Subject: New battery toy for our preschool range

Hello all,

We sell toys to nurseries and families and want a tumbling gear car for children of one to five. It drives over a hard floor by itself, plays a tune and lights up. It also throws a pattern of light on the floor and shows coloured gears turning behind a window on each side. Every so often it somersaults, lands on its wheels and drives on, with no help from the child. We plan 200,000 a year.

With everything closed it must fit a tray 175 mm long, 115 mm wide and 130 mm high, and weigh no more than 450 g with its cells. With fresh cells it should drive at 0.2 to 0.4 m/s and tumble once every 5 to 10 seconds. The gears should turn at 50 to 90 rpm, so that a small child can follow them.

It runs on ordinary AA cells, up to 14.5 mm across and 50.5 mm long. The battery door must need a tool, its screws must stay with the door, and a cell put in backwards must do no harm.

Children will push the car while it is off, hold its wheels and grab whatever moves. None of that may break the drive or stall the motor, and nothing may pinch hard. A 5.6 mm test finger must not reach the turning gears. The car has to pass EN 71-1 for children under three, with its drop tests and a 90 N pull, and EN 62115 for electric toys. It lives in playrooms and kitchens, some of them damp.

We mould and assemble plastics ourselves. Our regular suppliers do toolmaking, die casting, pressings, turned parts, springs, rubber, electronics, printing and packaging.

Regards,
Product manager, preschool toys

The designer's answer:

**Getting over, and getting up again**

The somersault decides the layout, so I start there. At about 400 g the car weighs 3.9 N. Something has to tip it over its tail and then bring it round from its back onto its wheels.

The second half could be left to a domed roof. Such a dome only rolls if its centre lies above the car's centre of mass, which I estimate at 45 mm above the floor. To span a car about 160 mm long it needs a radius of 80 mm, and under the 130 mm limit its centre is then at 50 mm. That leaves 3.9 N × 5 mm = 0.02 N m to roll the car, which any flat spot or floor joint would stop. So the roof becomes a lever: hinged at the tail, it opens while the car lies on it and pushes the car on over its arch. Its crest is broad and flat so that the car does not fall sideways.

For the first half, an arm lies under the belly, pivoted near the tail and reaching 62 mm forward. It swings down and back and lifts the nose. At worst it carries the whole weight at its tip: 3.9 N × 62 mm = 0.24 N m. A crank and link could drive it, but over a swing of 162 degrees the crank would end 9 degrees from dead centre, where only sin 9° = 0.16 of its lever is left. A rack on an 11-tooth pinion of module 1 keeps a lever of 5.5 mm throughout and needs 0.24 / 0.0055 = 44 N.

**One cam keeps the time**

Separate motors for arm and roof would need sensors to keep them in step. One snail cam does it by geometry. It pushes the rack forward, then about half a turn later pushes a rod backward, and the rod opens the roof 44 degrees. The cam grows from 6 to about 21 mm in radius, by the same share for each degree. It therefore gains least per degree at the start, when the arm lies flat and the load is greatest. I estimate 0.29 N m at the cam for the lift.

Return springs bring the slides back. Each has 0.6 mm wire, 16 coils and a rate of 0.31 N/mm. Compressed by 14 mm at rest and up to 31 mm at full stroke, it gives 4 to 9.5 N. The roof is therefore shut by a light spring, never by the motor.

**The train**

A size 130 motor runs at 8,000 rpm on 4.5 V, which is three AA cells. A fourth cell would lengthen the bay by 15 mm, into either the speaker in the nose or the floor projector amidships. A one-start worm on a 28-tooth wheel gives the first reduction in one step, where spur gears would need two.

A 10-tooth pinion on that wheel drives 36 teeth on the rear axle, 100.8 to 1. With 62 mm wheels that is 79 rpm × 195 mm = 0.26 m/s. The same pinion drives the cam through 46 and 74 teeth, 953 to 1, or one tumble in 7.1 s. The cam gear then turns a 10-tooth pinion on a display shaft at 62 rpm.

Three display gears of module 1, with 30, 30 and 26 teeth, fill a window 88 mm long. Each shaft runs right through the gearbox and carries a gear at both ends, so one train serves both windows. The smallest gear turns at 72 rpm.

**Hands on the car**

The worm's lead angle is only 6 degrees, so I cannot count on a pushed car to drive it backward. The axle gear is therefore loose on its axle and drives a hub through sloping face teeth under a spring. They ratchet at 11 N × 4 mm × 1.35 (45 degree flanks, friction 0.15) = 0.06 N m, or a little more with friction in the bore.

The cam has the same kind of clutch. Its spring gives 47 N with the teeth lifted, and 47 N × 5.7 mm × 1.35 = 0.36 N m. That has to lie above the 0.29 N m of the lift and below what the motor can give. With losses I estimate 1.1 mN m at the motor, against 1.2 W / 838 rad/s = 1.4 mN m at its rated point. Held wheels add 0.06 N m / 100.8 = 0.6 mN m before losses, which passes that point, so I need the motor's stall torque from its maker before release.

**Materials and making**

At 200,000 a year nearly everything is injection moulded. Body, chassis, roof and gearbox are ABS with walls of 1.6 to 1.8 mm, for toughness. The windows are clear ABS, which takes the same cement as the body. Body sides and gearbox halves are pulled sideways, so their ribs, tubes and bearing bosses run that way.

In the gears, acetal runs against PA6 wherever I can arrange it, because unlike plastics wear each other less. The rack is PA6 with 30 percent glass. The cam pulls it 33 mm above its teeth and a few millimetres to one side, and so twists it, and plain PA6 goes soft in a damp room.

Axles, shafts and pins are cut from steel wire and knurled only at their press fits; the model still draws them smooth. The roof pin is plain and shut in between two blind holes. The drive axle also has an upset flange for its spring. The cell contacts are stamped from 0.2 mm stainless spring strip.

The wheels have faceted polycarbonate lenses. Fixed LEDs in the chassis shine into them as they turn, which avoids slip rings. Another LED shines down through a lens in the belly, and the flip arm is forked to pass round that lens. A voice chip on the control board plays the tune and flashes the LEDs.

I buy the motor, switch, speaker, LEDs, 2 mm gear pins, tapping screws, brass inserts and the door's necked M2.5 screws. The necks run in lips of the door that the threads do not slip back through. The inserts are set from inside the chassis, so tightening draws them into their bosses.

**Putting it together**

The far gearbox half lies flat and takes pins, rack, worm wheel, motor, rod, cam, reduction gear, drive axle and display pinion. The near half closes it with three screws, and the board is screwed to the front of the far half. The chassis gets its inserts, contacts, slider, lens, speaker, switch and wheel LEDs, then the gearbox, flip arm and display gears. The near body side follows, its window already staked in, then the roof, hooked on the rod, and its pin. The far side traps the pin. Front axle, wheels, cells and door come last.

**Check against the brief**

- Tray: met, 159 × 104 × 117 mm with roof and arm closed.
- Mass: met, about 400 g with cells; wires and grease are not counted.
- Speed: met at 0.26 m/s with fresh cells. Below about 6,200 motor rpm it drops under 0.2.
- Tumble interval: met, 7.1 s. Landing on the wheels: missed on a slippery floor, otherwise to be tested. The arm's 162 degrees shrink to an estimated 154 through play and flex, only about 6 more than it needs, and wear of the cam's tip eats into that. On a very grippy floor the clutch may slip first. Stood on its nose on a slippery floor, the car may stay there until nudged. The roof's tip must jut out further, to lean it onto its wheels; the tray leaves 16 mm, and how many it takes has to be worked out. To the buyer: may the tumble fail on very grippy floors, where a stiffer clutch would help but pinch harder and load the motor past its rated point?
- Display gears: met, 62 and 72 rpm, in both windows.
- Cells and door: met, except that a reversed cell isn't shown to be harmless. A plus contact lies behind a window that only a cell's button enters, but its free leaf ends just 0.3 mm or so behind the window's face. The slot for its 0.2 mm strip is 1.2 mm wide and must be narrowed to hold it back.
- Held or pushed parts: missed at the roof and the arm, otherwise to be tested. For about 1 percent of a turn the roof's rod stands on the cam's tip, and a push on the roof then cannot turn the cam. The roof's neck takes the load, and I put its limit at about 20 N on the roof's tip. Children and the 90 N pull exceed that, so the rod must let go of the roof, both ways, somewhere between the car's 3.9 N and 20 N at that tip, and catch again. The arm locks in the same way while its rack stands on the cam's tip, and its teeth yield at an estimated 150 N on the rack, or 150 N × 5.5 / 62 = 13 N at the arm's tip. So the arm must let go of its pinion between 3.9 N and 13 N there, and catch again without play.
- Pinching: to be tested. The roof closes by spring alone, but the arm's outward swing narrows the gap under the tail with the cam behind it. A rib there would press a finger with an edge 1.6 mm thick, so the arm's stop is a pad 8.6 mm long and 16.6 mm wide, with rounded edges and a slope that lies flat on the arm. The force on a finger when the clutch slips has to be measured.
- Test finger, drops, 90 N pull (missed at the roof and the arm so far) and EN 62115: to be tested on samples. The finger already reaches the flip arm's pinion, whose teeth hang open under the belly: missed until it has a cover that the arm can swing past. Windows held by cement alone would be the first thing I would pull on. They are therefore cemented in from inside, behind a lip of the body 1.3 mm wide, and a rim that stands 1 mm above them is melted over their edge. A pull meets the lip, and a push meets the rim before it can drive them onto the gears.
- Tune and light pattern: to be judged on samples. The speaker's rim just touches the inside of the nose and may buzz, so the nose must be relieved there.
- Damp rooms: open. The springs are bare steel and need a coating, and the swelling of the PA6 gears has to be worked out against the play in their meshes.

The model that follows doesn't yet have the longer roof tip, the releases of the roof and the arm, the pinion's cover, the narrower contact slots or the relieved nose, and I will not release it for tooling without all six.

design.py (build123d, millimetres) builds the pieces and their assembly, and ends with product, the parts list, where each made piece names the folder of its shop programs. Its other words: bodies: what moves as one, the first standing still; joins: how the copies of a body hold; joints: a tree, each at 0 in the pose drawn; lifted: off the floor for this move; flexible: thin and springy; stops: copies that meet at the end of a range; couples: gears, screws, belts and cables; followers: pushed along until they touch; rolls: how it runs on the floor; springs: their two ends; cables: drawn only; order: each copy with the way it comes from, and how far; show: about six seconds of the product at work; along: threaded on before the wire is fixed; yearly: how many are made in a year; spec: the ratings, loads, sizes and flows of such a product; turn: leaves its place by turning. Part 1 of 2:

FILE: design.py
"""Tumbling gear car: one motor drives the rear axle, the display gears and a cam that swings the flip arm and the roof in turn."""
from functools import cache
from math import acos, atan2, cos, degrees, dist, pi, radians, sin, tan

from build123d import *


def polar(origin, radius, angle):
    return origin[0] + radius * cos(radians(angle)), origin[1] + radius * sin(radians(angle))


def bearing(a, b):
    return degrees(atan2(b[1] - a[1], b[0] - a[0]))


def meet(a, ra, b, rb):
    """The point ra from a and rb from b, to the left of the line from a to b."""
    d = dist(a, b)
    return polar(a, ra, bearing(a, b) + degrees(acos((ra**2 + d**2 - rb**2) / (2 * ra * d))))


# Pairs are (x, height) in the side view. Pieces that lie in that view are built with z toward the near side.
SIDE = Plane.XZ.location
WALL, SKIN, DRAFT, PLAY = 1.6, 1.8, 0.6, 0.3
SCREW_D, SCREW_L, PILOT, CLEAR, HEAD_ROOM, BOSS = 2.6, 8, 2.05, 2.9, 5.6, 5.6  # tapping screw 2.6 x 8
SOCKET, SOCKET_HOLE = BOSS + 0.6, 3.2  # where two shells are screwed together
AXLE_D, AXLE_L, PIN_D, PIN_L = 3, 78, 2, 26
SHAFT_D, SHAFT_L, CAM_SHAFT_D, CAM_SHAFT_L = 2.5, 40, 3.5, 30  # the display gears' shafts and the cam's
TIGHT, RUN = 0.04, 0.2  # press fit and running fit

# Wheels
WHEEL_R, WHEELBASE = 31, 87
TYRE_IN, TYRE_OUT, TYRE_MID = 31, 46, 37.5  # the track
TREADS, FACETS, FACET_R = 18, 14, 18
LENS_R, LENS_SEAT, CAP_D, HUB_TOP = 25, 42, 16, 48.2
LENS_TOP = HUB_TOP + WALL
FACET_RINGS = [(12.8, 49.1, 11), (17.3, 47.7, 22), (21.6, 45.3, 33)]  # radius, height, slope
REAR, FRONT = (-WHEELBASE / 2, WHEEL_R), (WHEELBASE / 2, WHEEL_R)

# Display gears
SHOW_M, BIG_Z, PINK_Z = 1, 30, 26
GEAR_BACK, GEAR_MID, GEAR_FACE = 21.2, 23.2, 26.2  # out from the middle
HUB_BACK, HUB_D, HUB_FLATS, HUB_FLANGE, BARB = 15.5, 8, 7, 9, 0.4
TEAL = (-20.5, 85.5)
PURPLE = polar(TEAL, SHOW_M * BIG_Z + PLAY, -10)
PINK = polar(TEAL, SHOW_M * (BIG_Z + PINK_Z) / 2 + PLAY, 200.5)

# Gearbox; its teeth, clutches, cam and slides are greased
MODULE, SHIFT, WORM_PLAY = 0.6, 0.3, 0.1
WORM_D, WORM_L, WORM_WHEEL_Z, FIRST_Z, AXLE_Z, REDUCER_Z, PINION_Z, CAM_Z = 5.6, 12, 28, 10, 36, 46, 10, 74
PINION_END, LOW_PLANE, HIGH_PLANE, FACE_W, CAM_FACE, AXLE_FACE = 2.6, 3, 7.2, 3, 3.4, 6
CASE_IN, GEAR_END = 11.5, 10.8
CASE_OUT = CASE_IN + WALL


def centres(z1, z2):
    """Without allowance: the play of the bearings opens each mesh."""
    return MODULE * (z1 + z2) / 2


CAM = polar(PURPLE, centres(CAM_Z, PINION_Z), 255)
WORM_WHEEL = polar(REAR, centres(FIRST_Z, AXLE_Z), 39)
REDUCER = meet(CAM, centres(CAM_Z, PINION_Z), WORM_WHEEL, centres(FIRST_Z, REDUCER_Z))
MOTOR = (WORM_WHEEL[0] - 8.6, WORM_WHEEL[1] + (MODULE * WORM_WHEEL_Z + WORM_D) / 2 + WORM_PLAY)  # its front face
CASE_BOTTOM, CASE_FLOOR, CASE_TOP, CASE_BACK, CASE_TAIL = 17, 23, 84.6, -57.7, MOTOR[0] - 26.8
CASE_SCREWS = [(-61.2, 29.6), (-24, 57), (18.5, 77.5)]
FEET, FOOT_OUT = [(-50.5, 25), (18, 41)], 18.5
CABIN_LED = (-9, 65)
MOTOR_WAY, LED_WAY, CLIPS = (-62, 37.5), (8.2, 29.3), [(8, 46), (-20, 46), (-12, 52), (-40, 52)]  # for the leads

# Wheel clutch: it slips at about 0.07 N m
SEAT_D, FLANGE_D, SLIP_SEAT, SLIP_FACE = 3.5, 5.5, -6, 6
SLIP_WIRE, SLIP_D, SLIP_L, SLIP_FREE, SLIP_COILS = 0.6, 5.4, 7, 10, 4
DRIVE_AXLE = [(AXLE_D, -AXLE_L / 2 + 0.3), (AXLE_D, SLIP_SEAT - 1), (FLANGE_D, SLIP_SEAT - 1), (FLANGE_D, SLIP_SEAT), (SEAT_D, SLIP_SEAT),
              (SEAT_D, GEAR_END), (AXLE_D, GEAR_END + 0.4), (AXLE_D, AXLE_L / 2 - 0.3)]  # diameter, place

# Cam, and its clutch that slips at about 0.4 N m
CAM_BASE, CAM_TIP, CAM_RISE, CAM_FALL, CAM_REST = 6, 21.5, 115, 62, 198  # radii, then angles
CAM_W, COLLAR_SEAT, CLUTCH_RELIEF = 4, -5.5, 6.3
CLUTCH_WIRE, CLUTCH_D, CLUTCH_L, CLUTCH_FREE, CLUTCH_COILS = 1.1, 9.5, 7.4, 11.2, 2.5
RETURN_WIRE, RETURN_D, RETURN_L, RETURN_FREE, RETURN_COILS = 0.6, 7, 32, 46, 16
FOLLOWER_D = 5
ROD_FINGER, PEG = (polar(CAM, CAM_BASE + PLAY + FOLLOWER_D / 2, angle) for angle in (127.3, -34.6))

# Roof drive
ROD_T, ROD_NOSE, STUB_D = 3, (-59.6, 86.9), 4.5
RAIL, ROD_STOP, ROD_SPRING = (-33, 80.4, 3, 82.6), 17.5, (CASE_BACK + WALL, 68)
HINGE, HINGE_D, HINGE_L = (-73.8, 64.8), 2.5, 44.4
ROOF_RATE = degrees(1 / (ROD_NOSE[1] - HINGE[1]))  # degrees for each mm of the rod: its stub is one pin of a rack
KEEL = [(-77.5, 70.5), (-69, 71), (-59.5, 76), (-55.9, 79.6), (-53.7, 86.5), (-46.8, 94.9), (-40.5, 100.2), (-30, 106.3)]  # its lower edge

# Flip drive: a rack swings the arm from under the belly, which throws the car over its tail
PIVOT, ARM_M, ARM_Z, ARM_T, ARM_TIP, ARM_STOP, ARM_PIN_L = (-48.7, 11.8), 1, 11, 3.6, 13.2, 168, 24
ARM_NECK, ARM_PARTING, FORK_IN, FORK_OUT = 8.3, -0.5, 14.6, 18.4
ARM_PITCH_R = ARM_M * ARM_Z / 2
RACK_LINE, RACK_TOP, RACK_NECK, RACK_PARTING = PIVOT[1] + ARM_PITCH_R + ARM_M * SHIFT, 21.4, 27.9, -3.5
RACK_STOP, RACK_SPRING, RACK_SPRING_OUT = ARM_PITCH_R * radians(ARM_STOP), (-44, 22.4), -7.9
RACK_FACE, RACK_WEB_TOP = -0.25, 29.5  # the web is thick up to here, where the worm wheel begins

# Body: each row is a point of the outline in the middle, then the point where the shoulder meets the flat side
ARCH = [((-70.5, 50), (-65.5, 52)), ((-70.5, 64), (-65.5, 64)), ((-68, 79), (-63.3, 78)), ((-58.5, 93), (-56, 90.8)),
        ((-39, 104.5), (-38, 101.5)), ((-13.5, 108.5), (-14, 105.2)), ((15, 103.5), (13.5, 100)), ((38, 92), (34, 87.5)),
        ((54, 74.5), (47.5, 71.5)), ((64.5, 56), (57, 55)), ((70, 42), (62, 43)), ((72.5, 32), (64, 35))]
SHOULDER = [(0, 0), (0.3, 0.09), (0.6, 0.23), (0.85, 0.54), (1, 1)]  # shares of the way out to the flat, and in from the outline
SEAM, TAIL_SEAM = 42, 59.5
BODY_HALF, TUMBLEHOME = 41.6, 7.5  # the width and the lean of the sides
STEP = [(-53, TAIL_SEAM), (-50, SEAM)]
WELL, WELL_R, WELL_FLARE = 29.7, 33, 13
WINDOW = [(-59.6, 76.6, 2.5), (-59, 87.5, 11), (-43.5, 99.3, 40), (-15, 105, 75), (13, 100, 50), (28.3, 91, 13), (28.3, 77.5, 15), (18, 64.7, 6)]
WINDOW_TAB, TAB_END = (5.8, 97.5), 26
PANE_T, LEDGE, PANE_RIM = 1.6, 1.3, 1  # the window lies behind a lip all round; the rim is shown before it is melted over the edge
BODY_SCREWS, BODY_JOINT = {(-63.1, 64.9): 36, (43, 77): 34.5, (59.5, 48.5): 27.7}, 18  # places and the floors of their holes
TUBE_D, SILL_SCREW = 8, 37
LUG_IN, NOTCH_TOP = 19.4, 70

# Roof: each row is a point of the rim, the way outward, the band's height and the crest's
ROOF_HALF, CREST_HALF = 19, 13.5  # the car stands on the flat crest to right itself
ROOF = [(-70.3, 63.5, 172, 8.5, 9), (-69.8, 72, 167, 7.5, 8), (-67.4, 80.5, 156, 4.5, 5), (-62.9, 88, 143, 3, 3.5), (-57, 94.5, 131, 3, 3.5),
        (-49.7, 99.6, 121, 3.5, 4.5), (-41.8, 103.4, 112, 5, 5.5), (-33.4, 106.2, 104, 6, 7), (-16, 108.5, 91, 5.5, 8),
        (1.5, 107, 79, 5, 9.7), (18.5, 102.3, 70, 5, 11), (34.3, 94.6, 57, 4.5, 12.5), (47.5, 83, 41, 4, 13),
        (57.8, 68.6, 31, 4, 13), (65.9, 53, 24, 4, 12.8), (71.6, 36.3, 20, 4, 9.5)]
ROOF_TIP = [(66, 38, 0), (79.3, 47.8, 7), (79.9, 60, 0)]
LAND_Z, LAND_HALF = 50.5, 12  # where the crest ends bluntly between its flanks

# Chassis
BELLY, SILL_Z, TAIL, NOSE, TUB_HALF = 14, 17.3, -70, 69.7, 29.5
FLOOR = BELLY + WALL
CELL_D, CELL_L, CELL_PITCH = 14.3, 50.3, 15  # IEC LR6 (AA), 14.5 x 50.5 at most
CELLS = [FRONT[0] + k * CELL_PITCH for k in (-1.5, -0.5, 0.5)]
BAY = (CELLS[0] - CELL_PITCH / 2, CELLS[2] + CELL_PITCH / 2)
BAY_HALF, BAY_END, CELL_Z, BAY_TOP = 27.9, 25.25, 23, 30.4
DOOR_SCREWS, DOOR_SEAT, DOOR_LIP = [(10, -23.4), (10, 23.4)], 13.4, 2.2
CAPTIVE_D, CAPTIVE_L, NECK_D, NECK_L = 2.5, 10, 1.8, 6  # the door's screws, M2.5 x 0.45
INSERT_D, INSERT_L, INSERT_TOP = 3.5, 4, DOOR_SEAT + CAPTIVE_L  # their brass inserts, set from inside so that the screws draw them into the bosses
INSERT_FLOOR = INSERT_TOP - INSERT_L - 1
DOOR_TABS, TAB_HALF, TAB_L = (-20.3, 20.3), 4.5, 5.3
STRIP, CONTACT_W, CONTACT_H, TAG, TAG_HOLE = 0.2, 13, 11, (4, 6.5, 24), 1.2
LEAVES = {"+": (1, 5, 1.5, 2, 10.3, 7.1, 6), "-": (-1, 8, 1, 0.8, 169.6, 9.5, -16)}  # way, width, root, radius, angle, length, degrees more when free
CONTACT_BARB = [(0, 4), (0.45, 4), (0, 7)]  # on both edges, where it bites into the ends of its slot
CONTACT_Z, CONTACT_BACK = FLOOR + 0.1, BAY_HALF - 0.15
CELL_BASE = CONTACT_BACK - 3.7
BULGE, BULGE_R, BULGE_Z, PROJECTOR_D = (-3, 0), 14, 5.5, 18
SWITCH, SWITCH_Z, SWITCH_EARS, THROW = (-9.5, -23), 24, 19, 3
SLIDER = (6.8, 5.4, 9.7)
WHEEL_LEDS = [(-29.5, 36.5), (29.5, 36.5)]
SPEAKER, SPEAKER_D, SPEAKER_T = (65.3, 29.3), 27, 2.5
SIDE_HOLES = [(FRONT, AXLE_D + RUN), *[(at, 5.05) for at in WHEEL_LEDS]]
GRILLE, GRILLE_D = [polar((0, SPEAKER[1]), r, 60 * k + turn) for r, turn, count in ((0, 0, 1), (4.5, 0, 6), (8, 30, 6)) for k in range(count)], 2.2

# Control board
BOARD = [(28.5, 35.5, 1), (54, 35.5, 1), (54, 64, 1), (37, 73, 1), (37, 78, 1), (28.5, 78, 1)]
BOARD_SCREWS, BOARD_Z, BOARD_T = [(32.8, 43.3), (32.8, 73.7)], 2, 1.6
PAD_PITCH = 3.6
WIRE_PADS = {**{ref: (38.3 + 3.3 * k, 40.9, 90) for k, ref in enumerate(("D7", "M1", "SW1", "J1", "LS1"))},  # first pad, way to the second
             **{f"D{k + 1}": (30.4, 49 + 3.7 * k, 0) for k in range(6)}}


def outline(*corners):
    """A sketch through corners (x, y, radius)."""
    with BuildSketch() as sketch:
        Polygon(*[c[:2] for c in corners], align=None)
        for x, y, radius in corners:
            if radius:
                fillet(sketch.vertices().sort_by_distance((x, y, 0))[0], radius)
    face = sketch.face()
    return face if face.normal_at().Z > 0 else -face


def rect(x0, y0, x1, y1, radius=0):
    return outline((x0, y0, radius), (x1, y0, radius), (x1, y1, radius), (x0, y1, radius))


def around(at, length, width, radius=0):
    return rect(at[0] - length / 2, at[1] - width / 2, at[0] + length / 2, at[1] + width / 2, radius)


def disc(at, d):
    return Pos(*at) * Face(Wire.make_circle(d / 2))


def grown(face, amount):
    return Face(face.outer_wire().offset_2d(amount, kind=Kind.INTERSECTION))


def pad(shape, z0, z1, draft=DRAFT, mode=Mode.ADD, plane=Plane.XY):
    """Extrudes a sketch from z0 to z1, narrowing by the draft."""
    way = 1 if z1 > z0 else -1
    solid = extrude(shape, abs(z1 - z0), dir=(0, 0, way), mode=Mode.PRIVATE)
    if draft:
        solid = solid.solid().draft(solid.faces().sort_by(Axis.Z)[1:-1], Plane((0, 0, 0), z_dir=(0, 0, way)), draft)
    add(plane.location * Pos(0, 0, z0) * solid, mode=mode)


def pocket(shape, z0, z1, draft=DRAFT, plane=Plane.XY):
    pad(shape, z0, z1, draft, Mode.SUBTRACT, plane)


def post(at, d, root, tip, mode=Mode.ADD):
    """A drafted boss, d across at its tip."""
    pad(disc(at, d + 2 * abs(tip - root) * tan(radians(DRAFT))), root, tip, mode=mode)


def bore(at, d, z0, z1, plane=Plane.XY):
    pocket(disc(at, d), z0, z1, 0, plane)


def pilot(at, mouth, floor, plane=Plane.XY):
    pocket(disc(at, PILOT), mouth, floor, plane=plane)


def turned(*corners, arc=360, mode=Mode.ADD):
    """Revolves corners (radius, z, fillet) about z."""
    return revolve(Plane.XZ * outline(*corners), Axis.Z, arc, mode=mode)


def teeth(module, count, shift=0, thin=0.06):
    """Involute teeth of 20 degrees, the first along x; thin comes off each for backlash."""
    pitch = module * count / 2
    base, root = pitch * cos(radians(20)), pitch + module * (shift - 1.25)
    tip = pitch + module * (1 + shift)
    involute = lambda r: degrees(tan(a := acos(min(base / r, 1))) - a)
    half = lambda r: 90 / count + degrees((module * shift * tan(radians(20)) - thin / 2) / pitch) + involute(pitch) - involute(r)
    edges, step = [], 360 / count
    for k in range(count):
        up, down = ([polar((0, 0), r, k * step + way * half(r)) for r in (root, (root + tip) / 2, tip)] for way in (-1, 1))
        edges += [Edge.make_three_point_arc(*up), Edge.make_line(up[2], down[2]), Edge.make_three_point_arc(*down[::-1]),
                  Edge.make_line(down[0], polar((0, 0), root, (k + 1) * step - half(root)))]
    return Face(Wire(edges))


# ---- Wheels
def lens_tabs(play, mode):
    """Four tabs that key the lens to the tyre"""
    tab = turned((22.9 - 4 * play, LENS_SEAT - WALL, 0), (24.5 + play, LENS_SEAT - WALL, 0), (24.5 + play, LENS_SEAT + 0.2, 0), (22.9 - 4 * play, LENS_SEAT + 0.2, 0),
                 arc=24 + 4 * play, mode=Mode.PRIVATE)
    with PolarLocations(0, 4, start_angle=-12 - 2 * play):
        add(tab, mode=mode)


def hub_lugs(play, mode):
    """Three lugs under the lens that take the torque from the hub's rim"""
    for k in range(3):
        pad(Rot(0, 0, 60 + 120 * k) * around((CAP_D / 2, 0), 1.8 + 2 * play, 2 + 2 * play), HUB_TOP + 0.2, HUB_TOP - 2, 0, mode)


def make_tyre():
    with BuildPart() as tyre:
        turned((30.1, TYRE_IN, 0.5), (30.5, TYRE_MID, 0), (30.35, TYRE_OUT, 3.4), (LENS_R + 0.25, TYRE_OUT, 1.5), (LENS_R + 0.1, LENS_SEAT, 0),
               (23, LENS_SEAT, 0), (23, LENS_SEAT - WALL, 0), (26.6, LENS_SEAT - WALL, 0), (26.8, 44, 0.5), (28.3, 44, 0.5), (28.55, TYRE_IN, 0))
        tread = turned((29.8, 33, 0), (30.9, 33.5, 0), (WHEEL_R, TYRE_MID, 0), (30.9, 40.5, 0), (29.8, 41.2, 0), arc=16, mode=Mode.PRIVATE)
        with PolarLocations(0, TREADS, start_angle=2):
            add(tread)
        lens_tabs(0.2, Mode.SUBTRACT)
    return tyre.part


def make_wheel_lens():
    seat = LENS_SEAT + 0.05
    with BuildPart() as lens:
        pad(disc((0, 0), 2 * LENS_R - 2.4), seat, LENS_TOP)
        for k, (radius, z, slope) in enumerate(FACET_RINGS):
            with PolarLocations(radius, FACETS, start_angle=k * 180 / FACETS), Locations(Pos(0, 0, z) * Rot(0, slope, 0) * Pos(0, 0, FACET_R)):
                Sphere(FACET_R, rotation=(0, -90, 0), mode=Mode.SUBTRACT)
        turned((22, seat, 0), (LENS_R, seat, 0), (LENS_R - 0.1, 44, 0.4), (22, 44, 0))
        turned((8.3, LENS_TOP - 1, 0), (10.3, LENS_TOP - 1, 0), (10, LENS_TOP + 0.5, 0.4), (8.6, LENS_TOP + 0.5, 0.4))
        turned((0, seat, 0), (22.7, seat, 0), (22.5, 43, 0), (16.5, 46.5, 20), (10, HUB_TOP, 4), (0, HUB_TOP, 0), mode=Mode.SUBTRACT)
        lens_tabs(0, Mode.ADD)
        hub_lugs(0, Mode.ADD)
        bore((0, 0), CLEAR, LENS_TOP, HUB_TOP)
    return lens.part


def make_wheel_hub():
    with BuildPart() as hub:
        turned((0, HUB_TOP - 2, 0), (CAP_D / 2, HUB_TOP - 2, 0), (CAP_D / 2, HUB_TOP, 0.8), (0, HUB_TOP, 0))
        post((0, 0), 7, HUB_TOP - 2, WELL + 0.4)
        hub_lugs(0.1, Mode.SUBTRACT)
        bore((0, 0), AXLE_D - TIGHT, WELL, AXLE_L / 2 + 0.3)
        pilot((0, 0), HUB_TOP, LENS_TOP - SCREW_L - 1)
    return hub.part


def steel_pin(d, length):
    with BuildPart() as pin:
        Cylinder(d / 2, length, align=(Align.CENTER, Align.CENTER, Align.MIN))
        chamfer(pin.edges().filter_by(GeomType.CIRCLE), d / 10)
    return pin.part


def make_axle():
    return steel_pin(AXLE_D, AXLE_L)


def make_drive_axle():
    with BuildPart() as axle:
        point = 0.4 * AXLE_D
        turned((0, -AXLE_L / 2, 0), (point, -AXLE_L / 2, 0), *[(d / 2, z, 0) for d, z in DRIVE_AXLE], (point, AXLE_L / 2, 0), (0, AXLE_L / 2, 0))
    return axle.part


def make_roof_pin():
    return steel_pin(HINGE_D, HINGE_L)


def make_arm_pin():
    return steel_pin(PIN_D, ARM_PIN_L)


def make_display_shaft():
    return steel_pin(SHAFT_D, SHAFT_L)


def make_cam_shaft():
    return steel_pin(CAM_SHAFT_D, CAM_SHAFT_L)


# ---- Display gears
def keyed(d, flats):
    return (disc((0, 0), d) & around((0, 0), 2 * d, flats)).face()


def make_gear_hub():
    ring, tip = GEAR_FACE + 0.7, GEAR_FACE + 2.7
    with BuildPart() as hub:
        turned((0, GEAR_BACK - 0.1, 0), (HUB_D / 2, GEAR_BACK - 0.1, 0), (HUB_D / 2, ring, 0), (HUB_D / 2 + BARB, ring, 0),
               (HUB_D / 2 + BARB, ring + 0.5, 0), (HUB_D / 2 - 0.2, tip, 0), (0, tip, 0))
        pad(around((0, 0), 2 * HUB_D, HUB_FLATS), HUB_BACK, tip, 0, Mode.INTERSECT)
        turned((0, HUB_BACK, 0), (2.6, HUB_BACK, 0), (2.6, GEAR_BACK - 1.6, 0), (HUB_FLANGE / 2, GEAR_BACK - 1.5, 0),
               (HUB_FLANGE / 2, GEAR_BACK - 0.1, 0), (0, GEAR_BACK - 0.1, 0))
        pocket(disc((0, 0), 5.6), tip, GEAR_BACK, 1)
        pocket(around((0, 0), 2.4, 2 * HUB_D), tip, GEAR_BACK)
        bore((0, 0), SHAFT_D - TIGHT, HUB_BACK, SHAFT_L / 2 + 0.2)
    return hub.part


def gear_blank(count):
    """Teeth, a raised rim and a sunk web."""
    rim = SHOW_M * count - 3.6
    with BuildPart() as blank:
        pad(teeth(SHOW_M, count, thin=0.15), GEAR_MID, GEAR_FACE, 0)
        pad(disc((0, 0), rim), GEAR_FACE, GEAR_FACE + 0.6, 10)
        pocket(disc((0, 0), rim - 2), GEAR_FACE + 0.6, GEAR_MID + 2, 5)
        pad(disc((0, 0), 11), GEAR_MID, GEAR_BACK, 1)
    return blank.part


def hub_hole():
    for end in (GEAR_BACK, GEAR_FACE + 0.6):
        pocket(keyed(HUB_D + 0.1, HUB_FLATS + 0.1), GEAR_MID, end, -DRAFT)

def signs(width):
    """Minus, times, divide and plus, and two dots by the hub."""
    with BuildSketch() as marks:
        minus, times, divide, plus = (polar((0, 0), 8.4, 45 + 90 * k) for k in range(4))
        for at, angles in ((minus, [90]), (times, [45, 135]), (divide, [90]), (plus, [0, 90])):
            for angle in angles:
                with Locations(at):
                    RectangleRounded(3.4 + width, width, width / 4, rotation=angle)
        with Locations(polar(divide, 2.4, 0), polar(divide, 2.4, 180)):
            Circle(width / 2 + 0.05)
        with Locations((0, 6.3), (0, -6.3)):
            Circle(width / 2 + 0.35)
    return marks.sketch


def make_big_gear():
    with BuildPart() as gear:
        add(gear_blank(BIG_Z))
        pad(signs(2.6), GEAR_MID + 2, GEAR_FACE - 0.4, 0)
        pad(disc((0, 0), 10.6), GEAR_MID + 2, GEAR_FACE + 0.6, 1)
        pocket(signs(1.2), GEAR_MID, GEAR_FACE + 0.6, 0)
        hub_hole()
    return gear.part


def make_pink_gear():
    with BuildPart() as gear:
        add(gear_blank(PINK_Z))
        pad(outline(*[(*polar((0, 0), 6.5, 60 * k), 1) for k in range(6)]), GEAR_MID + 2, GEAR_FACE + 0.6, 10)
        for k in range(3):
            pocket(Rot(0, 0, 120 * k) * outline((-5.5, 8.6, 0.7), (0, 5.2, 3.5), (5.5, 8.6, 0.7), (0, 10.4, 9)), GEAR_MID, GEAR_FACE, 0)
        hub_hole()
    return gear.part


# ---- Gear train
LEAD = MODULE * pi

def make_worm():
    """Right-handed, one start; the bore grips a 2 mm motor shaft."""
    tip, root, gap = WORM_D / 2 + MODULE + 0.1, WORM_D / 2 - 1.25 * MODULE, LEAD / 4 + 0.05
    section = [(r, way * (gap + (r - WORM_D / 2) * tan(radians(20))), 0) for r, way in ((root, -1), (tip, -1), (tip, 1), (root, 1))]
    groove = Solid.sweep(Plane.XZ * outline(*section), Wire(Edge.make_helix(LEAD, LEAD, WORM_D / 2)), is_frenet=True)
    with BuildPart() as worm:
        Cylinder(tip - 0.1, WORM_L)
        for k in range(-4, 4):
            add(Pos(0, 0, k * LEAD) * groove, mode=Mode.SUBTRACT)
        bore((0, 0), PIN_D - TIGHT, -WORM_L / 2, WORM_L / 2)
    return worm.part


def gear_wheel(count, z0, hub, width=FACE_W):
    """A toothed rim on a web that is sunk from both sides."""
    sink = (width - WALL) / 2
    pad(teeth(MODULE, count, -SHIFT), z0, z0 + width, 0)
    for face, floor in ((z0, z0 + sink), (z0 + width, z0 + width - sink)):
        pocket(disc((0, 0), MODULE * (count - 8)) - disc((0, 0), hub), face, floor, 0)


def make_worm_wheel():
    with BuildPart() as gear:
        pad(teeth(MODULE, WORM_WHEEL_Z, thin=0.2), -FACE_W / 2, FACE_W / 2, 0)
        pad(disc((0, 0), 8), FACE_W / 2, LOW_PLANE + 0.2, 1)
        pad(teeth(MODULE, FIRST_Z, SHIFT, 0), LOW_PLANE + 0.2, HIGH_PLANE + FACE_W, 0.5)
        post((0, 0), 4.4, HIGH_PLANE + FACE_W, GEAR_END)
        bore((0, 0), PIN_D + RUN, -FACE_W, GEAR_END)
    return gear.part


def clutch_teeth(face, length, height, mode):
    """Four face teeth with flanks of 45 degrees, or their notches."""
    foot, top = height + 0.55, face + height + 0.1 * (mode == Mode.SUBTRACT)
    section = outline((-foot, face, 0), (foot, face, 0), (foot + face - top, top, 0), (top - face - foot, top, 0))
    for plane in (Plane.XZ, Plane.YZ):
        pad(section, -length / 2, length / 2, 0, mode, plane)


def make_axle_gear():
    """It runs loose on the axle and drives the clutch hub that lies in its cup."""
    front = HIGH_PLANE + FACE_W
    with BuildPart() as gear:
        pad(teeth(MODULE, AXLE_Z, -SHIFT), front - AXLE_FACE, front, 0)
        pocket(disc((0, 0), MODULE * (AXLE_Z - 8)), front, SLIP_FACE)
        post((0, 0), 6.8, front - AXLE_FACE, SLIP_SEAT + SLIP_L)
        clutch_teeth(SLIP_FACE, 8, 0.8, Mode.ADD)
        bore((0, 0), SEAT_D + PLAY, 0, front)
    return gear.part


def make_clutch_hub():
    with BuildPart() as hub:
        pad(disc((0, 0), 8.8), SLIP_FACE, SLIP_FACE + 2.4, 0)
        post((0, 0), 6.8, SLIP_FACE + 2.4, GEAR_END)
        clutch_teeth(SLIP_FACE, 10, 0.8, Mode.SUBTRACT)
        bore((0, 0), SEAT_D - TIGHT, SLIP_FACE, GEAR_END)
    return hub.part


def make_reduction_gear():
    with BuildPart() as gear:
        gear_wheel(REDUCER_Z, HIGH_PLANE, 8)
        pad(teeth(MODULE, PINION_Z, SHIFT), PINION_END, HIGH_PLANE, 0)
        post((0, 0), 6.4, HIGH_PLANE, GEAR_END)
        bore((0, 0), PIN_D + RUN, 0, GEAR_END)
    return gear.part


def make_display_pinion():
    with BuildPart() as gear:
        pad(teeth(MODULE, PINION_Z, SHIFT), PINION_END, HIGH_PLANE, 0)
        post((0, 0), SHAFT_D + 2 * WALL, HIGH_PLANE, GEAR_END)
        bore((0, 0), SHAFT_D - TIGHT, 0, GEAR_END)
    return gear.part


def make_cam_gear():
    """Pressed on the cam shaft; its notches drive the cam."""
    with BuildPart() as gear:
        gear_wheel(CAM_Z, LOW_PLANE, 7, CAM_FACE)
        post((0, 0), 2 * CAM_BASE, LOW_PLANE + CAM_FACE / 2, CAM_W / 2)
        clutch_teeth(CAM_W / 2, 3 * CAM_BASE - 5, 1, Mode.SUBTRACT)
        post((0, 0), 7.2, LOW_PLANE + CAM_FACE / 2, GEAR_END)
        pocket(disc((0, 0), CLUTCH_RELIEF), CAM_W / 2, LOW_PLANE + 0.3)
        bore((0, 0), CAM_SHAFT_D - TIGHT, LOW_PLANE, GEAR_END)
    return gear.part


def make_cam():
    """A snail: a spiral of even slope up to the tip, and a straight flank down. It rides on the steel shaft."""
    spiral = [polar((0, 0), CAM_BASE * (CAM_TIP / CAM_BASE) ** (k / 8), CAM_REST + CAM_RISE * (1 - k / 8)) for k in range(9)]
    heel = polar((0, 0), CAM_BASE, CAM_REST - CAM_FALL)
    with BuildPart() as cam:
        with BuildSketch(Plane.XY.offset(-CAM_W / 2)) as snail:
            with BuildLine():
                Spline(*spiral)
                Line(spiral[-1], heel)
                ThreePointArc(heel, polar((0, 0), -CAM_BASE, CAM_REST), spiral[0])
            make_face()
            fillet(snail.vertices().sort_by_distance((*spiral[-1], 0))[0], 1)
        extrude(amount=CAM_W, dir=(0, 0, 1))
        clutch_teeth(CAM_W / 2, 11.4, 1, Mode.ADD)
        bore((0, 0), CLUTCH_RELIEF, CAM_W / 2, CAM_W)
        bore((0, 0), CAM_SHAFT_D + RUN, -CAM_W, CAM_W)
    return cam.part


def coil(outer, wire, length):
    with BuildPart() as spring:
        pad(disc((0, 0), outer) - disc((0, 0), outer - 2 * wire), 0, length, 0)
    return spring.part


def make_clutch_spring():
    return coil(CLUTCH_D, CLUTCH_WIRE, CLUTCH_L)


def make_axle_spring():
    return coil(SLIP_D, SLIP_WIRE, SLIP_L)


def make_return_spring():
    return coil(RETURN_D, RETURN_WIRE, RETURN_L)


def make_collar():
    seat = -CAM_W / 2 - CLUTCH_L
    with BuildPart() as collar:
        pad(disc((0, 0), CLUTCH_D + 1), seat, -GEAR_END, 1)
        pad(disc((0, 0), 7), seat, COLLAR_SEAT, 1)
        bore((0, 0), CAM_SHAFT_D - TIGHT, -GEAR_END, 0)
    return collar.part


def make_push_rod():
    """The cam pushes its finger, the spring sits on its spigot, and the stub at its nose runs in the roof's keel."""
    (x0, z0, x1, z1), (nx, nz), (fx, fz) = RAIL, ROD_NOSE, ROD_FINGER
    seat, axis = ROD_SPRING[0] + RETURN_L, ROD_SPRING[1]
    top = [(-27.5, 90.6, 1), (-42, 90.6, 30), (nx, nz + 3.3, 0)]
    web = outline((fx, fz - 1.9, 0), (fx + 1, fz, 0), (fx + 1, z1 - 1, 0), (-22.2, z1 - 1, 0), (-22.2, 87, 1), (-27.5, 88.4, 0), *top, (nx, nz - 3.3, 0),
                  (-47, 78.4, 20), (-28.5, 78.4, 3), (seat, 73.5, 2), (seat, fz - 1.9, 2))
    flange = outline(*top, (nx, nz + 1.3, 0), (-42, 88.6, 30), (-27.5, 88.6, 0))
    with BuildPart() as rod:
        for way in (1, -1):
            for shape in (web, around((seat, axis), 24, 4.6, 1.5), disc(ROD_NOSE, 6.8)):
                pad(shape, 0, way * ROD_T / 2, 0)
            pad(disc(ROD_FINGER, FOLLOWER_D), 0, way * CAM_W / 2, 0)
            pad(rect(*RAIL), 0, way * (CASE_IN - PLAY))
        pad(flange, 0, 4, 0)
        pad(flange & rect(-48, 80, 0, 100), 0, -4, 0)
        pad(disc(ROD_NOSE, 6.8), 0, 4, 0)
        pad(disc(ROD_NOSE, STUB_D), 0, -4.5, 0)
        bore(ROD_NOSE, 1.8, -4.5, 4)
    return rod.part


def make_rack():
    """The cam pushes its peg, and a neck leads round the gears to the teeth."""
    (px, pz), (seat, axis), wall = PEG, RACK_SPRING, PLAY - CASE_IN
    tip, root = RACK_LINE - ARM_M, RACK_LINE + 1.25 * ARM_M
    half = lambda z: pi * ARM_M / 4 - 0.07 + (z - RACK_LINE) * tan(radians(20))
    tooth = outline((-half(tip), tip, 0), (half(tip), tip, 0), (half(root + 0.3), root + 0.3, 0), (-half(root + 0.3), root + 0.3, 0))
    neck = outline((-39, RACK_NECK, 0), (-11.5, RACK_NECK, 2), (-9.2, 33.8, 1), (1, 38.2, 8), (px - 1.8, pz - 2.2, 0), (px, pz, 0), (px - 2.3, pz + 0.8, 0),
                   (-12.8, 42, 3), (-12.8, 36.1, 2.9), (-34, 36.1, 2))
    web = outline((seat - 1, root + 0.3, 0), (-28.6, root + 0.3, 1), (-28.6, 26, 0), (-25, 29, 0), (-25, 35, 0), (-33.5, 35, 0), (-39.5, 27.8, 0), (seat - 1, 25.5, 0))
    with BuildPart() as rack:
        for k in range(6):
            pad(Pos(PIVOT[0] + (0.25 - k) * pi * ARM_M, 0) * tooth, RACK_FACE, -8.05, 0)
        for shape, near in ((rect(CASE_TAIL + WALL + 0.5, root, seat, RACK_TOP), RACK_FACE), (rect(seat - 2.3, root, seat, axis + RETURN_D / 2), RACK_FACE),
                            (disc(PEG, FOLLOWER_D), 1.7)):
            pad(shape, RACK_PARTING, near)
            pad(shape, RACK_PARTING, wall)
        pad(web, -2.2, -4.2, 0)
        pad(web & rect(seat - 1, root, 0, RACK_WEB_TOP), -2.2, RACK_FACE)
        pad(neck, RACK_PARTING, -8.9)
        for hollow in (rect(-33.5, 29.7, -12.8, 34.3, 1.5), outline((-9.6, 35.8, 1), (-0.3, 39.7, 4), (5.3, 48.4, 0.6), (-11, 40.8, 1))):
            pocket(hollow, -8.9, -5.5)
        pad(rect(px - 6, pz - FOLLOWER_D / 2 + 0.01, px, pz - 0.7), RACK_PARTING, wall)
        bore(PEG, 2, wall, 1.7)
    return rack.part


def arm_fork(mode=Mode.SUBTRACT):
    """The gap that clears the projector."""
    gap = outline((-FORK_IN, BULGE[0] - FORK_IN, FORK_IN - 0.3), (FORK_IN, BULGE[0] - FORK_IN, FORK_IN - 0.3), (FORK_IN + 0.6, 40, 0), (-FORK_IN - 0.6, 40, 0))
    pad(gap, PIVOT[1] - ARM_T, PIVOT[1] + ARM_T, 0, mode, Plane.ZX)


def make_flip_arm():
    x, z = PIVOT
    blade = outline((x, z - ARM_T / 2, 0), (ARM_TIP, z - ARM_T / 2, 1.8), (ARM_TIP, BELLY + 0.1, 1.8), (x, z + ARM_T / 2, 0))
    half = [(ARM_NECK, x - 10, 0), (ARM_NECK, x + 5, 3), (FORK_OUT, -21, 20), (FORK_OUT, ARM_TIP + 1, 0)]
    with BuildPart() as arm:
        for way in (1, -1):
            pad(blade, ARM_PARTING, way * FORK_OUT)
        pad(outline(*half, *[(-out, along, r) for out, along, r in half[::-1]]), 0, 20, 0, Mode.INTERSECT, Plane.ZX)
        arm_fork()
        pad(Pos(*PIVOT) * teeth(ARM_M, ARM_Z, SHIFT, 0.15), ARM_PARTING, -ARM_NECK, 0)
        post(PIVOT, 6, ARM_PARTING, ARM_NECK)
        bore(PIVOT, PIN_D + RUN, -ARM_NECK, ARM_NECK)
    return arm.part


@cache
def case_outline():
    motor_high = MOTOR[1] + 7.7 + WALL
    return outline((CASE_TAIL, CASE_BOTTOM, 0), (-10, CASE_BOTTOM, 0), (-10, CASE_FLOOR, 0), (9, CASE_FLOOR, 2.5), (9, 31.6, 0), (27.8, 36.6, 24),
                   (27.8, 60, 20), (24, 82, 5), (14, 90.5, 6), (-26, 90.5, 3), (-26, CASE_TOP, 0), (CASE_BACK + 5, CASE_TOP, 0), (CASE_BACK, 74, 0),
                   (CASE_BACK, motor_high, 0), (CASE_TAIL, motor_high, 0))


def case_openings(far, mode=Mode.SUBTRACT):
    """Openings along the joint for the rod, the rack's peg and teeth, the motor, and the projector's LED and its leads."""
    pad(rect(CASE_BACK - 1, 78, -22.5, 88.8), 0, ROD_T / 2 + PLAY, mode=mode)
    pad(around((27, PEG[1]), 5, FOLLOWER_D + 0.9), 0, 9.2 if far else 2.2, mode=mode)
    if far:
        pad(rect(PEG[0] - 7, PEG[1] - FOLLOWER_D / 2 - 0.1, 29.5, PEG[1] + FOLLOWER_D / 2 + 0.2), 9.2, CASE_IN, 0, mode)
        pad(rect(CASE_TAIL + 3, CASE_BOTTOM - 1, PIVOT[0] + RACK_STOP + 2.6, CASE_BOTTOM + 2.5), 0, ARM_NECK + 0.4, mode=mode)
    for d, x0, x1 in ((6.2, 0, 3), (10.2, -28, -24)):  # the bosses of a 130 motor
        pad(disc((MOTOR[1], 0), d), MOTOR[0] + x0, MOTOR[0] + x1, 0, mode, Plane.YZ)
    pad(disc((0, BULGE[0]), 5.1), CASE_FLOOR - 1, CASE_FLOOR + WALL + 0.5, 0, mode, Plane.ZX)
    pad(around(LED_WAY, 4, 2.6), 0, 1, mode=mode)


def rack_guides():
    """Ribs in the far half: a bracket over the teeth, the spring's channel and seat, and a track for the peg."""
    (seat, axis), (px, pz), low = RACK_SPRING, PEG, RACK_TOP + RUN
    front, end, top = seat - 2.3 - PLAY, seat + RETURN_L, axis + RETURN_D / 2 + PLAY
    pad(rect(CASE_TAIL + 1, low, front, low + WALL), CASE_IN, 0.5)
    for x in (front - 0.1, front - 8):
        pad(rect(x - WALL, low + 1, x, 27), CASE_IN, 0.5)
    pad(outline((seat + 1, top, 0), (end, top, 0), (end, CASE_BOTTOM + 1, 0), (end + WALL, CASE_BOTTOM + 1, 0), (end + WALL, top + 1.4, 0), (seat + 1, top + 1.4, 0)),
        CASE_IN, 4.5)
    pad(outline((px - 6.5, pz - 4.1, 0), (25.5, pz - 4.1, 0), (26.8, pz + 4.1, 0), (px - 1, pz + 4.1, 0), (px - 1, pz, 0), (px - 6.5, pz, 0)), CASE_IN, 9.2, 0)


def case_half(far):
    """One half, open toward z = 0. The far one carries the rack and the long bosses of the gear pins, the near one those of the screws."""
    (x0, z0, x1, z1), (mx, mz) = RAIL, MOTOR
    back, front, low, high, rib = x0 - ROD_STOP, x1 + 0.4, z0 - RUN, z1 + RUN, 1.2
    with BuildPart() as case:
        pad(case_outline(), 0, CASE_OUT)
        pocket(grown(case_outline(), -WALL), 0, CASE_IN)
        pad(outline((back - 4, low - rib, 0), (front + rib, low - rib, 0), (front + rib, high + rib, 0), (-27, high + rib, 0), (-27, high, 0), (front, high, 0),
                    (front, low, 0), (back, low, 0), (back, high + rib, 0), (back - WALL, high + rib, 0)), CASE_IN, 3.5)
        for way in (1, -1):  # guides for the rod's spring
            pad(around((ROD_SPRING[0] + RETURN_L / 2 - 1.5, ROD_SPRING[1] + way * 3.1), RETURN_L - 2, 1.4), CASE_IN, 2.9)
        pad(outline((mx + 0.1, mz - 4.8, 0), (mx + 1.6, mz - 4.8, 0), (mx + 1.6, mz + 9.2, 0), (-57, mz + 9.2, 0), (-57, mz + 7.6, 0), (mx + 0.1, mz + 7.6, 0)), CASE_IN, 0)
        pad(around((BULGE[0], CASE_FLOOR + WALL + 1.8), 8, 1.4), CASE_IN, 1.5)
        for at, d in ((REAR, AXLE_D), (PINK, SHAFT_D), (TEAL, SHAFT_D), (PURPLE, SHAFT_D)):
            post(at, d + 3.4, CASE_OUT, HUB_BACK - PLAY)
            bore(at, d + RUN, CASE_IN - 1, HUB_BACK)
        for at, d, length, play, reach in ((WORM_WHEEL, PIN_D, PIN_L, 0.05, FACE_W / 2), (REDUCER, PIN_D, PIN_L, 0.05, -PINION_END),
                                           (CAM, CAM_SHAFT_D, CAM_SHAFT_L, RUN, GEAR_END)):
            tip = (reach if far else GEAR_END) + PLAY
            post(at, d + (2.8 if far else 1.4), CASE_IN, tip)
            post(at, d + 3, CASE_OUT, length / 2 + 1.5)
            post(at, d + play, tip, length / 2 + PLAY, Mode.SUBTRACT)
        for at in CASE_SCREWS:
            if far:
                pad(disc(at, SOCKET + 2.2), CASE_IN, CASE_IN - 1.5)
                bore(at, SOCKET, 0, CASE_IN)
                bore(at, SOCKET_HOLE, 0, CASE_OUT)
            else:
                post(at, BOSS, CASE_IN, -CASE_IN)
                pilot(at, -CASE_IN, -CASE_IN + SCREW_L)
                pocket(disc(at, 3.2), CASE_OUT, -CASE_IN + SCREW_L + 1.2)
        for x, z in (*FEET, CABIN_LED):  # channels with a slot for a screw or the LED's legs
            pad(outline((x - 4.6, z - WALL, 0), (x + 4.6, z - WALL, 0), (x + 4.6, z + 3, 0), (x + 3.2, z + 3, 0), (x + 3.2, z, 0), (x - 3.2, z, 0),
                        (x - 3.2, z + 3, 0), (x - 4.6, z + 3, 0)), CASE_OUT, FOOT_OUT + 3.5)
            pocket(around((x, z), CLEAR, 4), FOOT_OUT + 3.5, FOOT_OUT - 1.6)
        for x, z in CLIPS:  # jaws that hold a pair of leads clear of the gears and the axle
            for way in (1, -1):
                pad(around((x, z + way * 1.6), 3, 1.3), CASE_OUT, CASE_OUT + 4.5)
        if far:
            rack_guides()
            bore(MOTOR_WAY, 3.5, CASE_IN, CASE_OUT)
            for at in BOARD_SCREWS:
                pad(rect(21 if at[1] > CAM[1] else 24.5, at[1] - 4, at[0] + 4, at[1] + 4) - grown(case_outline(), -WALL / 2), 0, WALL + 0.4, 0)
                post(at, BOSS, 0, -BOARD_Z)
                post(at, BOSS, 0, SCREW_L - BOARD_Z + 0.4)
                pilot(at, -BOARD_Z, SCREW_L - BOARD_Z - 0.8)
        case_openings(far)
    return case.part


def make_gearbox_near():
    return case_half(far=False)


def make_gearbox_far():
    return case_half(far=True).mirror(Plane.XY)


# ---- Body
def side_plane(depth):
    """The leaning flat of the body's side, or a plane so deep under it."""
    return Plane((0, SEAM, BODY_HALF), x_dir=(1, 0, 0), z_dir=(0, sin(radians(TUMBLEHOME)), cos(radians(TUMBLEHOME)))).offset(-depth)


@cache
def hull(depth):
    """Half of the body as a solid, so deep under its skin."""
    last, sections = len(ARCH) - 1, []
    steps = [sum(dist(a[0], b[0]) for a, b in zip(ARCH[:k], ARCH[1:])) for k in range(last + 1)]
    for out, inward in SHOULDER:
        points = []
        for k, (crown, flat) in enumerate(ARCH):
            way = bearing(ARCH[max(k - 1, 0)][0], ARCH[min(k + 1, last)][0]) - 90
            x, z = polar([a + (b - a) * inward for a, b in zip(crown, flat)], depth * (1 - 0.5 * out**8), way)
            points.append((x, z, out * (BODY_HALF - (z - SEAM) * tan(radians(TUMBLEHOME)) - depth / cos(radians(TUMBLEHOME)))))
        keel = (-40, 20 + 5 * inward, out * (BODY_HALF - (20 + 5 * inward - SEAM) * tan(radians(TUMBLEHOME)) - depth / cos(radians(TUMBLEHOME))))
        sections.append(Wire([Edge.make_spline(points, parameters=steps), Edge.make_line(points[-1], keel), Edge.make_line(keel, points[0])]))
    solid = Solid.make_loft(sections)
    return solid if depth else solid.fillet(1.4, solid.faces().sort_by(Axis.Z)[-1].edges().sort_by(SortBy.LENGTH)[-1:])


def wheel_wells(depth, mode=Mode.SUBTRACT):
    for at in (REAR, FRONT):
        pad(disc(at, 2 * (WELL_R + depth + (20 + 0.8 * depth) * tan(radians(WELL_FLARE)))), WELL + 20, WELL - depth, WELL_FLARE, mode)

def mirror_pod(depth):
    """The wing mirror as a solid, so deep under its skin."""
    base = outline((27.5, 62, 1), (45.5, 66.3, 0.6), (35, 73, 6), (29.3, 73, 1.5))
    tip = outline((30, 66.3, 0.6), (37, 67.5, 0.4), (34, 69.4, 2), (30.3, 69.4, 0.7))
    if depth:
        base, tip = outline((30, 66, 0), (39.5, 68, 0), (34.5, 71.3, 0), (30.8, 71.3, 0)), outline((31.5, 67.3, 0), (35.5, 67.9, 0), (33.6, 68.9, 0), (31.7, 68.9, 0))
    return loft([Pos(0, 0, 37 - depth) * base, Pos(0, 0, 46 - 1.5 * depth) * tip], mode=Mode.PRIVATE)


def below_seam():
    return outline((-90, 0, 0), (90, 0, 0), (90, SEAM, 0), (*STEP[1], 0), (*STEP[0], 0), (-90, TAIL_SEAM, 0))


def axle_cap():
    """A tongue that shuts the chassis's slot and backs the rear axle when a child leans on the car"""
    low = WHEEL_R + AXLE_D / 2 + PLAY
    return outline((REAR[0] - 1.6, low, 0), (REAR[0] + 1.6, low, 0), (REAR[0] + 2.1, SEAM, 0), (REAR[0] - 2.1, SEAM, 0))


def body_notches(far, mode=Mode.SUBTRACT):
    """Openings along the joint for the roof's hinge, the push rod and the roof's keel."""
    pad(outline((-85, 55, 0), (-67.5, 55, 0), (-67.5, 67, 0), (-66, NOTCH_TOP + 0.2, 0), (-85, NOTCH_TOP + 0.2, 0)), 0, LUG_IN, mode=mode)
    if far:
        pad(outline((-76, 69.6, 0), (-66.5, 69.6, 0), (-44, 96, 0), (-27, 103, 0), (-27, 112, 0), (-76, 112, 0)), 0, 4.9, mode=mode)
    else:
        pad(rect(-72, 78, -55, 91.3), 0, 4.4, mode=mode)

@cache
def window_slab(margin, depth, start=None):
    """The window's outline, wider by the margin, from outside or from the start to so deep under the side."""
    with BuildPart() as slab:
        pad(grown(outline(*WINDOW), margin) if margin else outline(*WINDOW), 25, 45, 0)
        split(bisect_by=side_plane(depth), keep=Keep.TOP)
        if start:
            split(bisect_by=side_plane(start), keep=Keep.BOTTOM)
    return slab.part


@cache
def hinge_lug():
    """A half-round boss under a rounded cap."""
    with BuildPart() as lug:
        turned((0, TAIL_SEAM, 0), (4.1, TAIL_SEAM + 0.1, 0.8), (4.1, 65.4, 0), (5.8, 65.4, 1.6), (5.8, 69.5, 1.8), (0, 69.6, 0), arc=180)
    return Plane((HINGE[0], 0, LUG_IN), x_dir=(-1, 0, 0), z_dir=(0, 1, 0)) * lug.part


def body_half(far):
    """One side, open toward z = 0. The screws go in from the far side, through tubes that reach across."""
    joint = -BODY_JOINT if far else BODY_JOINT
    with BuildPart() as room:
        add(hull(SKIN))
        wheel_wells(SKIN)
        pocket(around((0, SEAM + 3), BOSS, 11), BODY_HALF, SILL_SCREW - BOSS / 2)
        add(window_slab(1.5, 2 * PANE_T + PANE_RIM), mode=Mode.SUBTRACT)
        for at in BODY_SCREWS:
            post(at, TUBE_D if far else BOSS, BODY_HALF, joint, Mode.SUBTRACT)
    with BuildPart() as body:
        add(hull(0))
        add(mirror_pod(0))
        add(hinge_lug())
        pad(rect(HINGE[0], TAIL_SEAM, -66, 69.3), LUG_IN, LUG_IN + 3, 1)
        add(room.part, mode=Mode.SUBTRACT)
        add(mirror_pod(SKIN), mode=Mode.SUBTRACT)
        wheel_wells(0)
        pocket(below_seam() - axle_cap(), 0, 50, 0)
        add(window_slab(0, 2 * PANE_T + PANE_RIM + 0.1, PANE_T), mode=Mode.SUBTRACT)
        add(window_slab(-LEDGE, 2 * PANE_T + 0.1), mode=Mode.SUBTRACT)
        body_notches(far)
        bore(HINGE, HINGE_D + 0.1, LUG_IN, HINGE_L / 2 + PLAY)  # the roof's pin is shut in between the two lugs
        bore((SILL_SCREW, 0), PILOT, SEAM, SEAM + SCREW_L - 0.5, Plane.ZX)
        for at in BODY_SCREWS:
            if far:
                pad(disc(at, TUBE_D + 2 * BODY_JOINT * tan(radians(DRAFT))), 0, joint - 1.5)
                bore(at, SOCKET, joint, joint - 1.5)
                bore(at, SOCKET_HOLE, joint, 0)
                post(at, HEAD_ROOM, BODY_HALF, joint + WALL, Mode.SUBTRACT)
            else:
                pilot(at, joint, BODY_SCREWS[at])
    return body.part


def make_body_near():
    return body_half(far=False)


def make_body_far():
    return body_half(far=True).mirror(Plane.XY)


def make_window_near():
    with BuildPart() as window:
        add(window_slab(-0.15, 2 * PANE_T + 0.05, PANE_T + 0.05))
        pad(around(WINDOW_TAB, 6.5, 1.8, 0.5), 31.9, TAB_END, 1)
    return window.part


def make_window_far():
    return make_window_near().mirror(Plane.XY)


# ---- Roof
def roof_curve(row, depth):
    """The section of a row from rim to rim, so deep under the skin."""
    x, z, angle, band, crest = row
    fin, band = crest - band, band - depth
    half = [(ROOF_HALF - depth, PLAY), (ROOF_HALF - depth - 0.17 * band, band), (CREST_HALF + 3 - depth, band), (CREST_HALF + 1.8 - depth, band),
            (CREST_HALF + 1 - depth, band + 0.4 * fin), (CREST_HALF - depth, band + fin), (CREST_HALF - 3, band + fin), (3, band + fin)]
    points = [(polar((x, z), h, angle)[0], y, polar((x, z), h, angle)[1]) for y, h in half + [(-y, h) for y, h in half[::-1]]]
    return Edge.make_bspline(points, [0, 0, *range(len(points) - 1), len(points) - 2, len(points) - 2], 2)


@cache
def roof_room(depth):
    """All that the roof holds, so deep under its skin."""
    curves = [roof_curve(row, depth) for row in ROOF]
    return Solid.make_loft([Wire([c, Edge.make_line(c @ 1, c @ 0)]) for c in curves])


def keel_slot():
    """The involute that the push rod's stub follows in the roof, from shut to its place over the hinge"""
    over = ROD_NOSE[0] - HINGE[0]
    stubs = {stroke: (ROD_NOSE[0] - stroke, ROD_NOSE[1] - sunk) for stroke, sunk in ((-0.4, 0), (over / 2, 0), (over, RUN))}
    path = [polar(HINGE, dist(HINGE, at), bearing(HINGE, at) - stroke * ROOF_RATE) for stroke, at in stubs.items()]
    with BuildSketch() as slot:
        SlotArc(Edge.make_three_point_arc(*path), STUB_D + PLAY)
    return slot.sketch


def roof_land(mode=Mode.SUBTRACT):
    """The crest ends in a land, so that the nose has no knife edge."""
    gap = outline((-LAND_HALF - 0.2, SEAM, 0), (LAND_HALF + 0.2, SEAM, 0), (LAND_HALF, LAND_Z, 1.5), (-LAND_HALF, LAND_Z, 1.5))
    pad(gap, 72, 82, 0, mode, Plane.YZ)


def make_roof():
    pairs = [(roof_curve(row, 0), roof_curve(row, SKIN)) for row in ROOF]
    with BuildPart() as keel:  # it stiffens the roof's flat neck
        pad(rect(-80, 1.55, -15, 4.65), 117, 60, 0.5)
        under_crest = [polar((x, z), crest - 0.7, angle) for x, z, angle, _, crest in ROOF[8:0:-1]]
        pad(outline(*[(x, z, 0) for x, z in KEEL + under_crest]), -10, 10, 0, Mode.INTERSECT, Plane.XZ)
        pocket(keel_slot(), -10, 10, 0, Plane.XZ)
    with BuildPart() as ribs:  # the hinge's ears and the closing stop
        for way in (1, -1):
            pad(around((HINGE[0], way * (ROOF_HALF - 2)), 7, 4), 85, HINGE[1])
        pad(rect(1, -0.9, 7, 0.9), 119, 107.15)
        add(roof_room(SKIN / 2), mode=Mode.INTERSECT)
    with BuildPart() as roof:
        add(Solid.make_loft([Wire([a, Edge.make_line(a @ 1, b @ 1), b, Edge.make_line(b @ 0, a @ 0)]) for a, b in pairs]))
        pocket(outline(*ROOF_TIP, (95, 60, 0), (95, 25, 0), (66, 25, 0)), -25, 25, 0, Plane.XZ)
        roof_land()
        add([keel.part, ribs.part])
        for way in (1, -1):
            pad(disc(HINGE, 6.5), way * (ROOF_HALF - 3.8), way * (ROOF_HALF - 0.9), 0, plane=Plane.XZ)
        bore(HINGE, HINGE_D + RUN, -25, 25, Plane.XZ)
    return roof.part


# ---- Chassis
def tub(depth):
    """The chassis with its sills and bulge as a solid, so deep under its skin."""
    with BuildPart() as solid:
        pad(rect(TAIL + depth - 0.7, -TUB_HALF + depth - 0.7, NOSE - depth + 0.7, TUB_HALF - depth + 0.7, 8 - depth), BELLY + 67, BELLY + depth)
        fillet(solid.edges().group_by(Axis.Z)[0], max(1.2 - depth, 0.3))
        rows = [(SILL_Z + depth, 10.2, 7.8), (WHEEL_R, 10.45, 8), (37, 11, 8.45), (SEAM + 1, 12.7, 9.8)]  # height, half length inside and outside
        sills = []
        for z, inner, outer in rows:
            face = BODY_HALF - depth - (SEAM - z) * tan(radians(1))
            half = [(outer - depth, -face), (inner - depth + 0.6, -WELL + 3), (inner - depth + 0.6, WELL - 3), (outer - depth, face)]
            sills.append(Pos(0, 0, z) * outline(*[(x, y, 0) for x, y in half], *[(-x, y, 0) for x, y in half[::-1]]))
        loft(sills, ruled=True)
        with Locations(BULGE):
            add(turned((0, BULGE_Z + depth, 0), (BULGE_R - depth - 0.3, BULGE_Z + depth, 2 - depth), (BULGE_R - depth, FLOOR + 1, 0), (0, FLOOR + 1, 0), mode=Mode.PRIVATE))
    return solid.part


CONTACTS = [(CELLS[0], -1, "+"), (FRONT[0], -1, "+-"), (FRONT[0] - CELL_PITCH, 1, "-+"), (CELLS[2], 1, "-")]  # x, side, poles from the left


def leaves(poles):
    return [((k - (len(poles) - 1) / 2) * CELL_PITCH, pole) for k, pole in enumerate(poles)]


def contact_half(poles):
    return (CONTACT_W + (len(poles) - 1) * CELL_PITCH) / 2
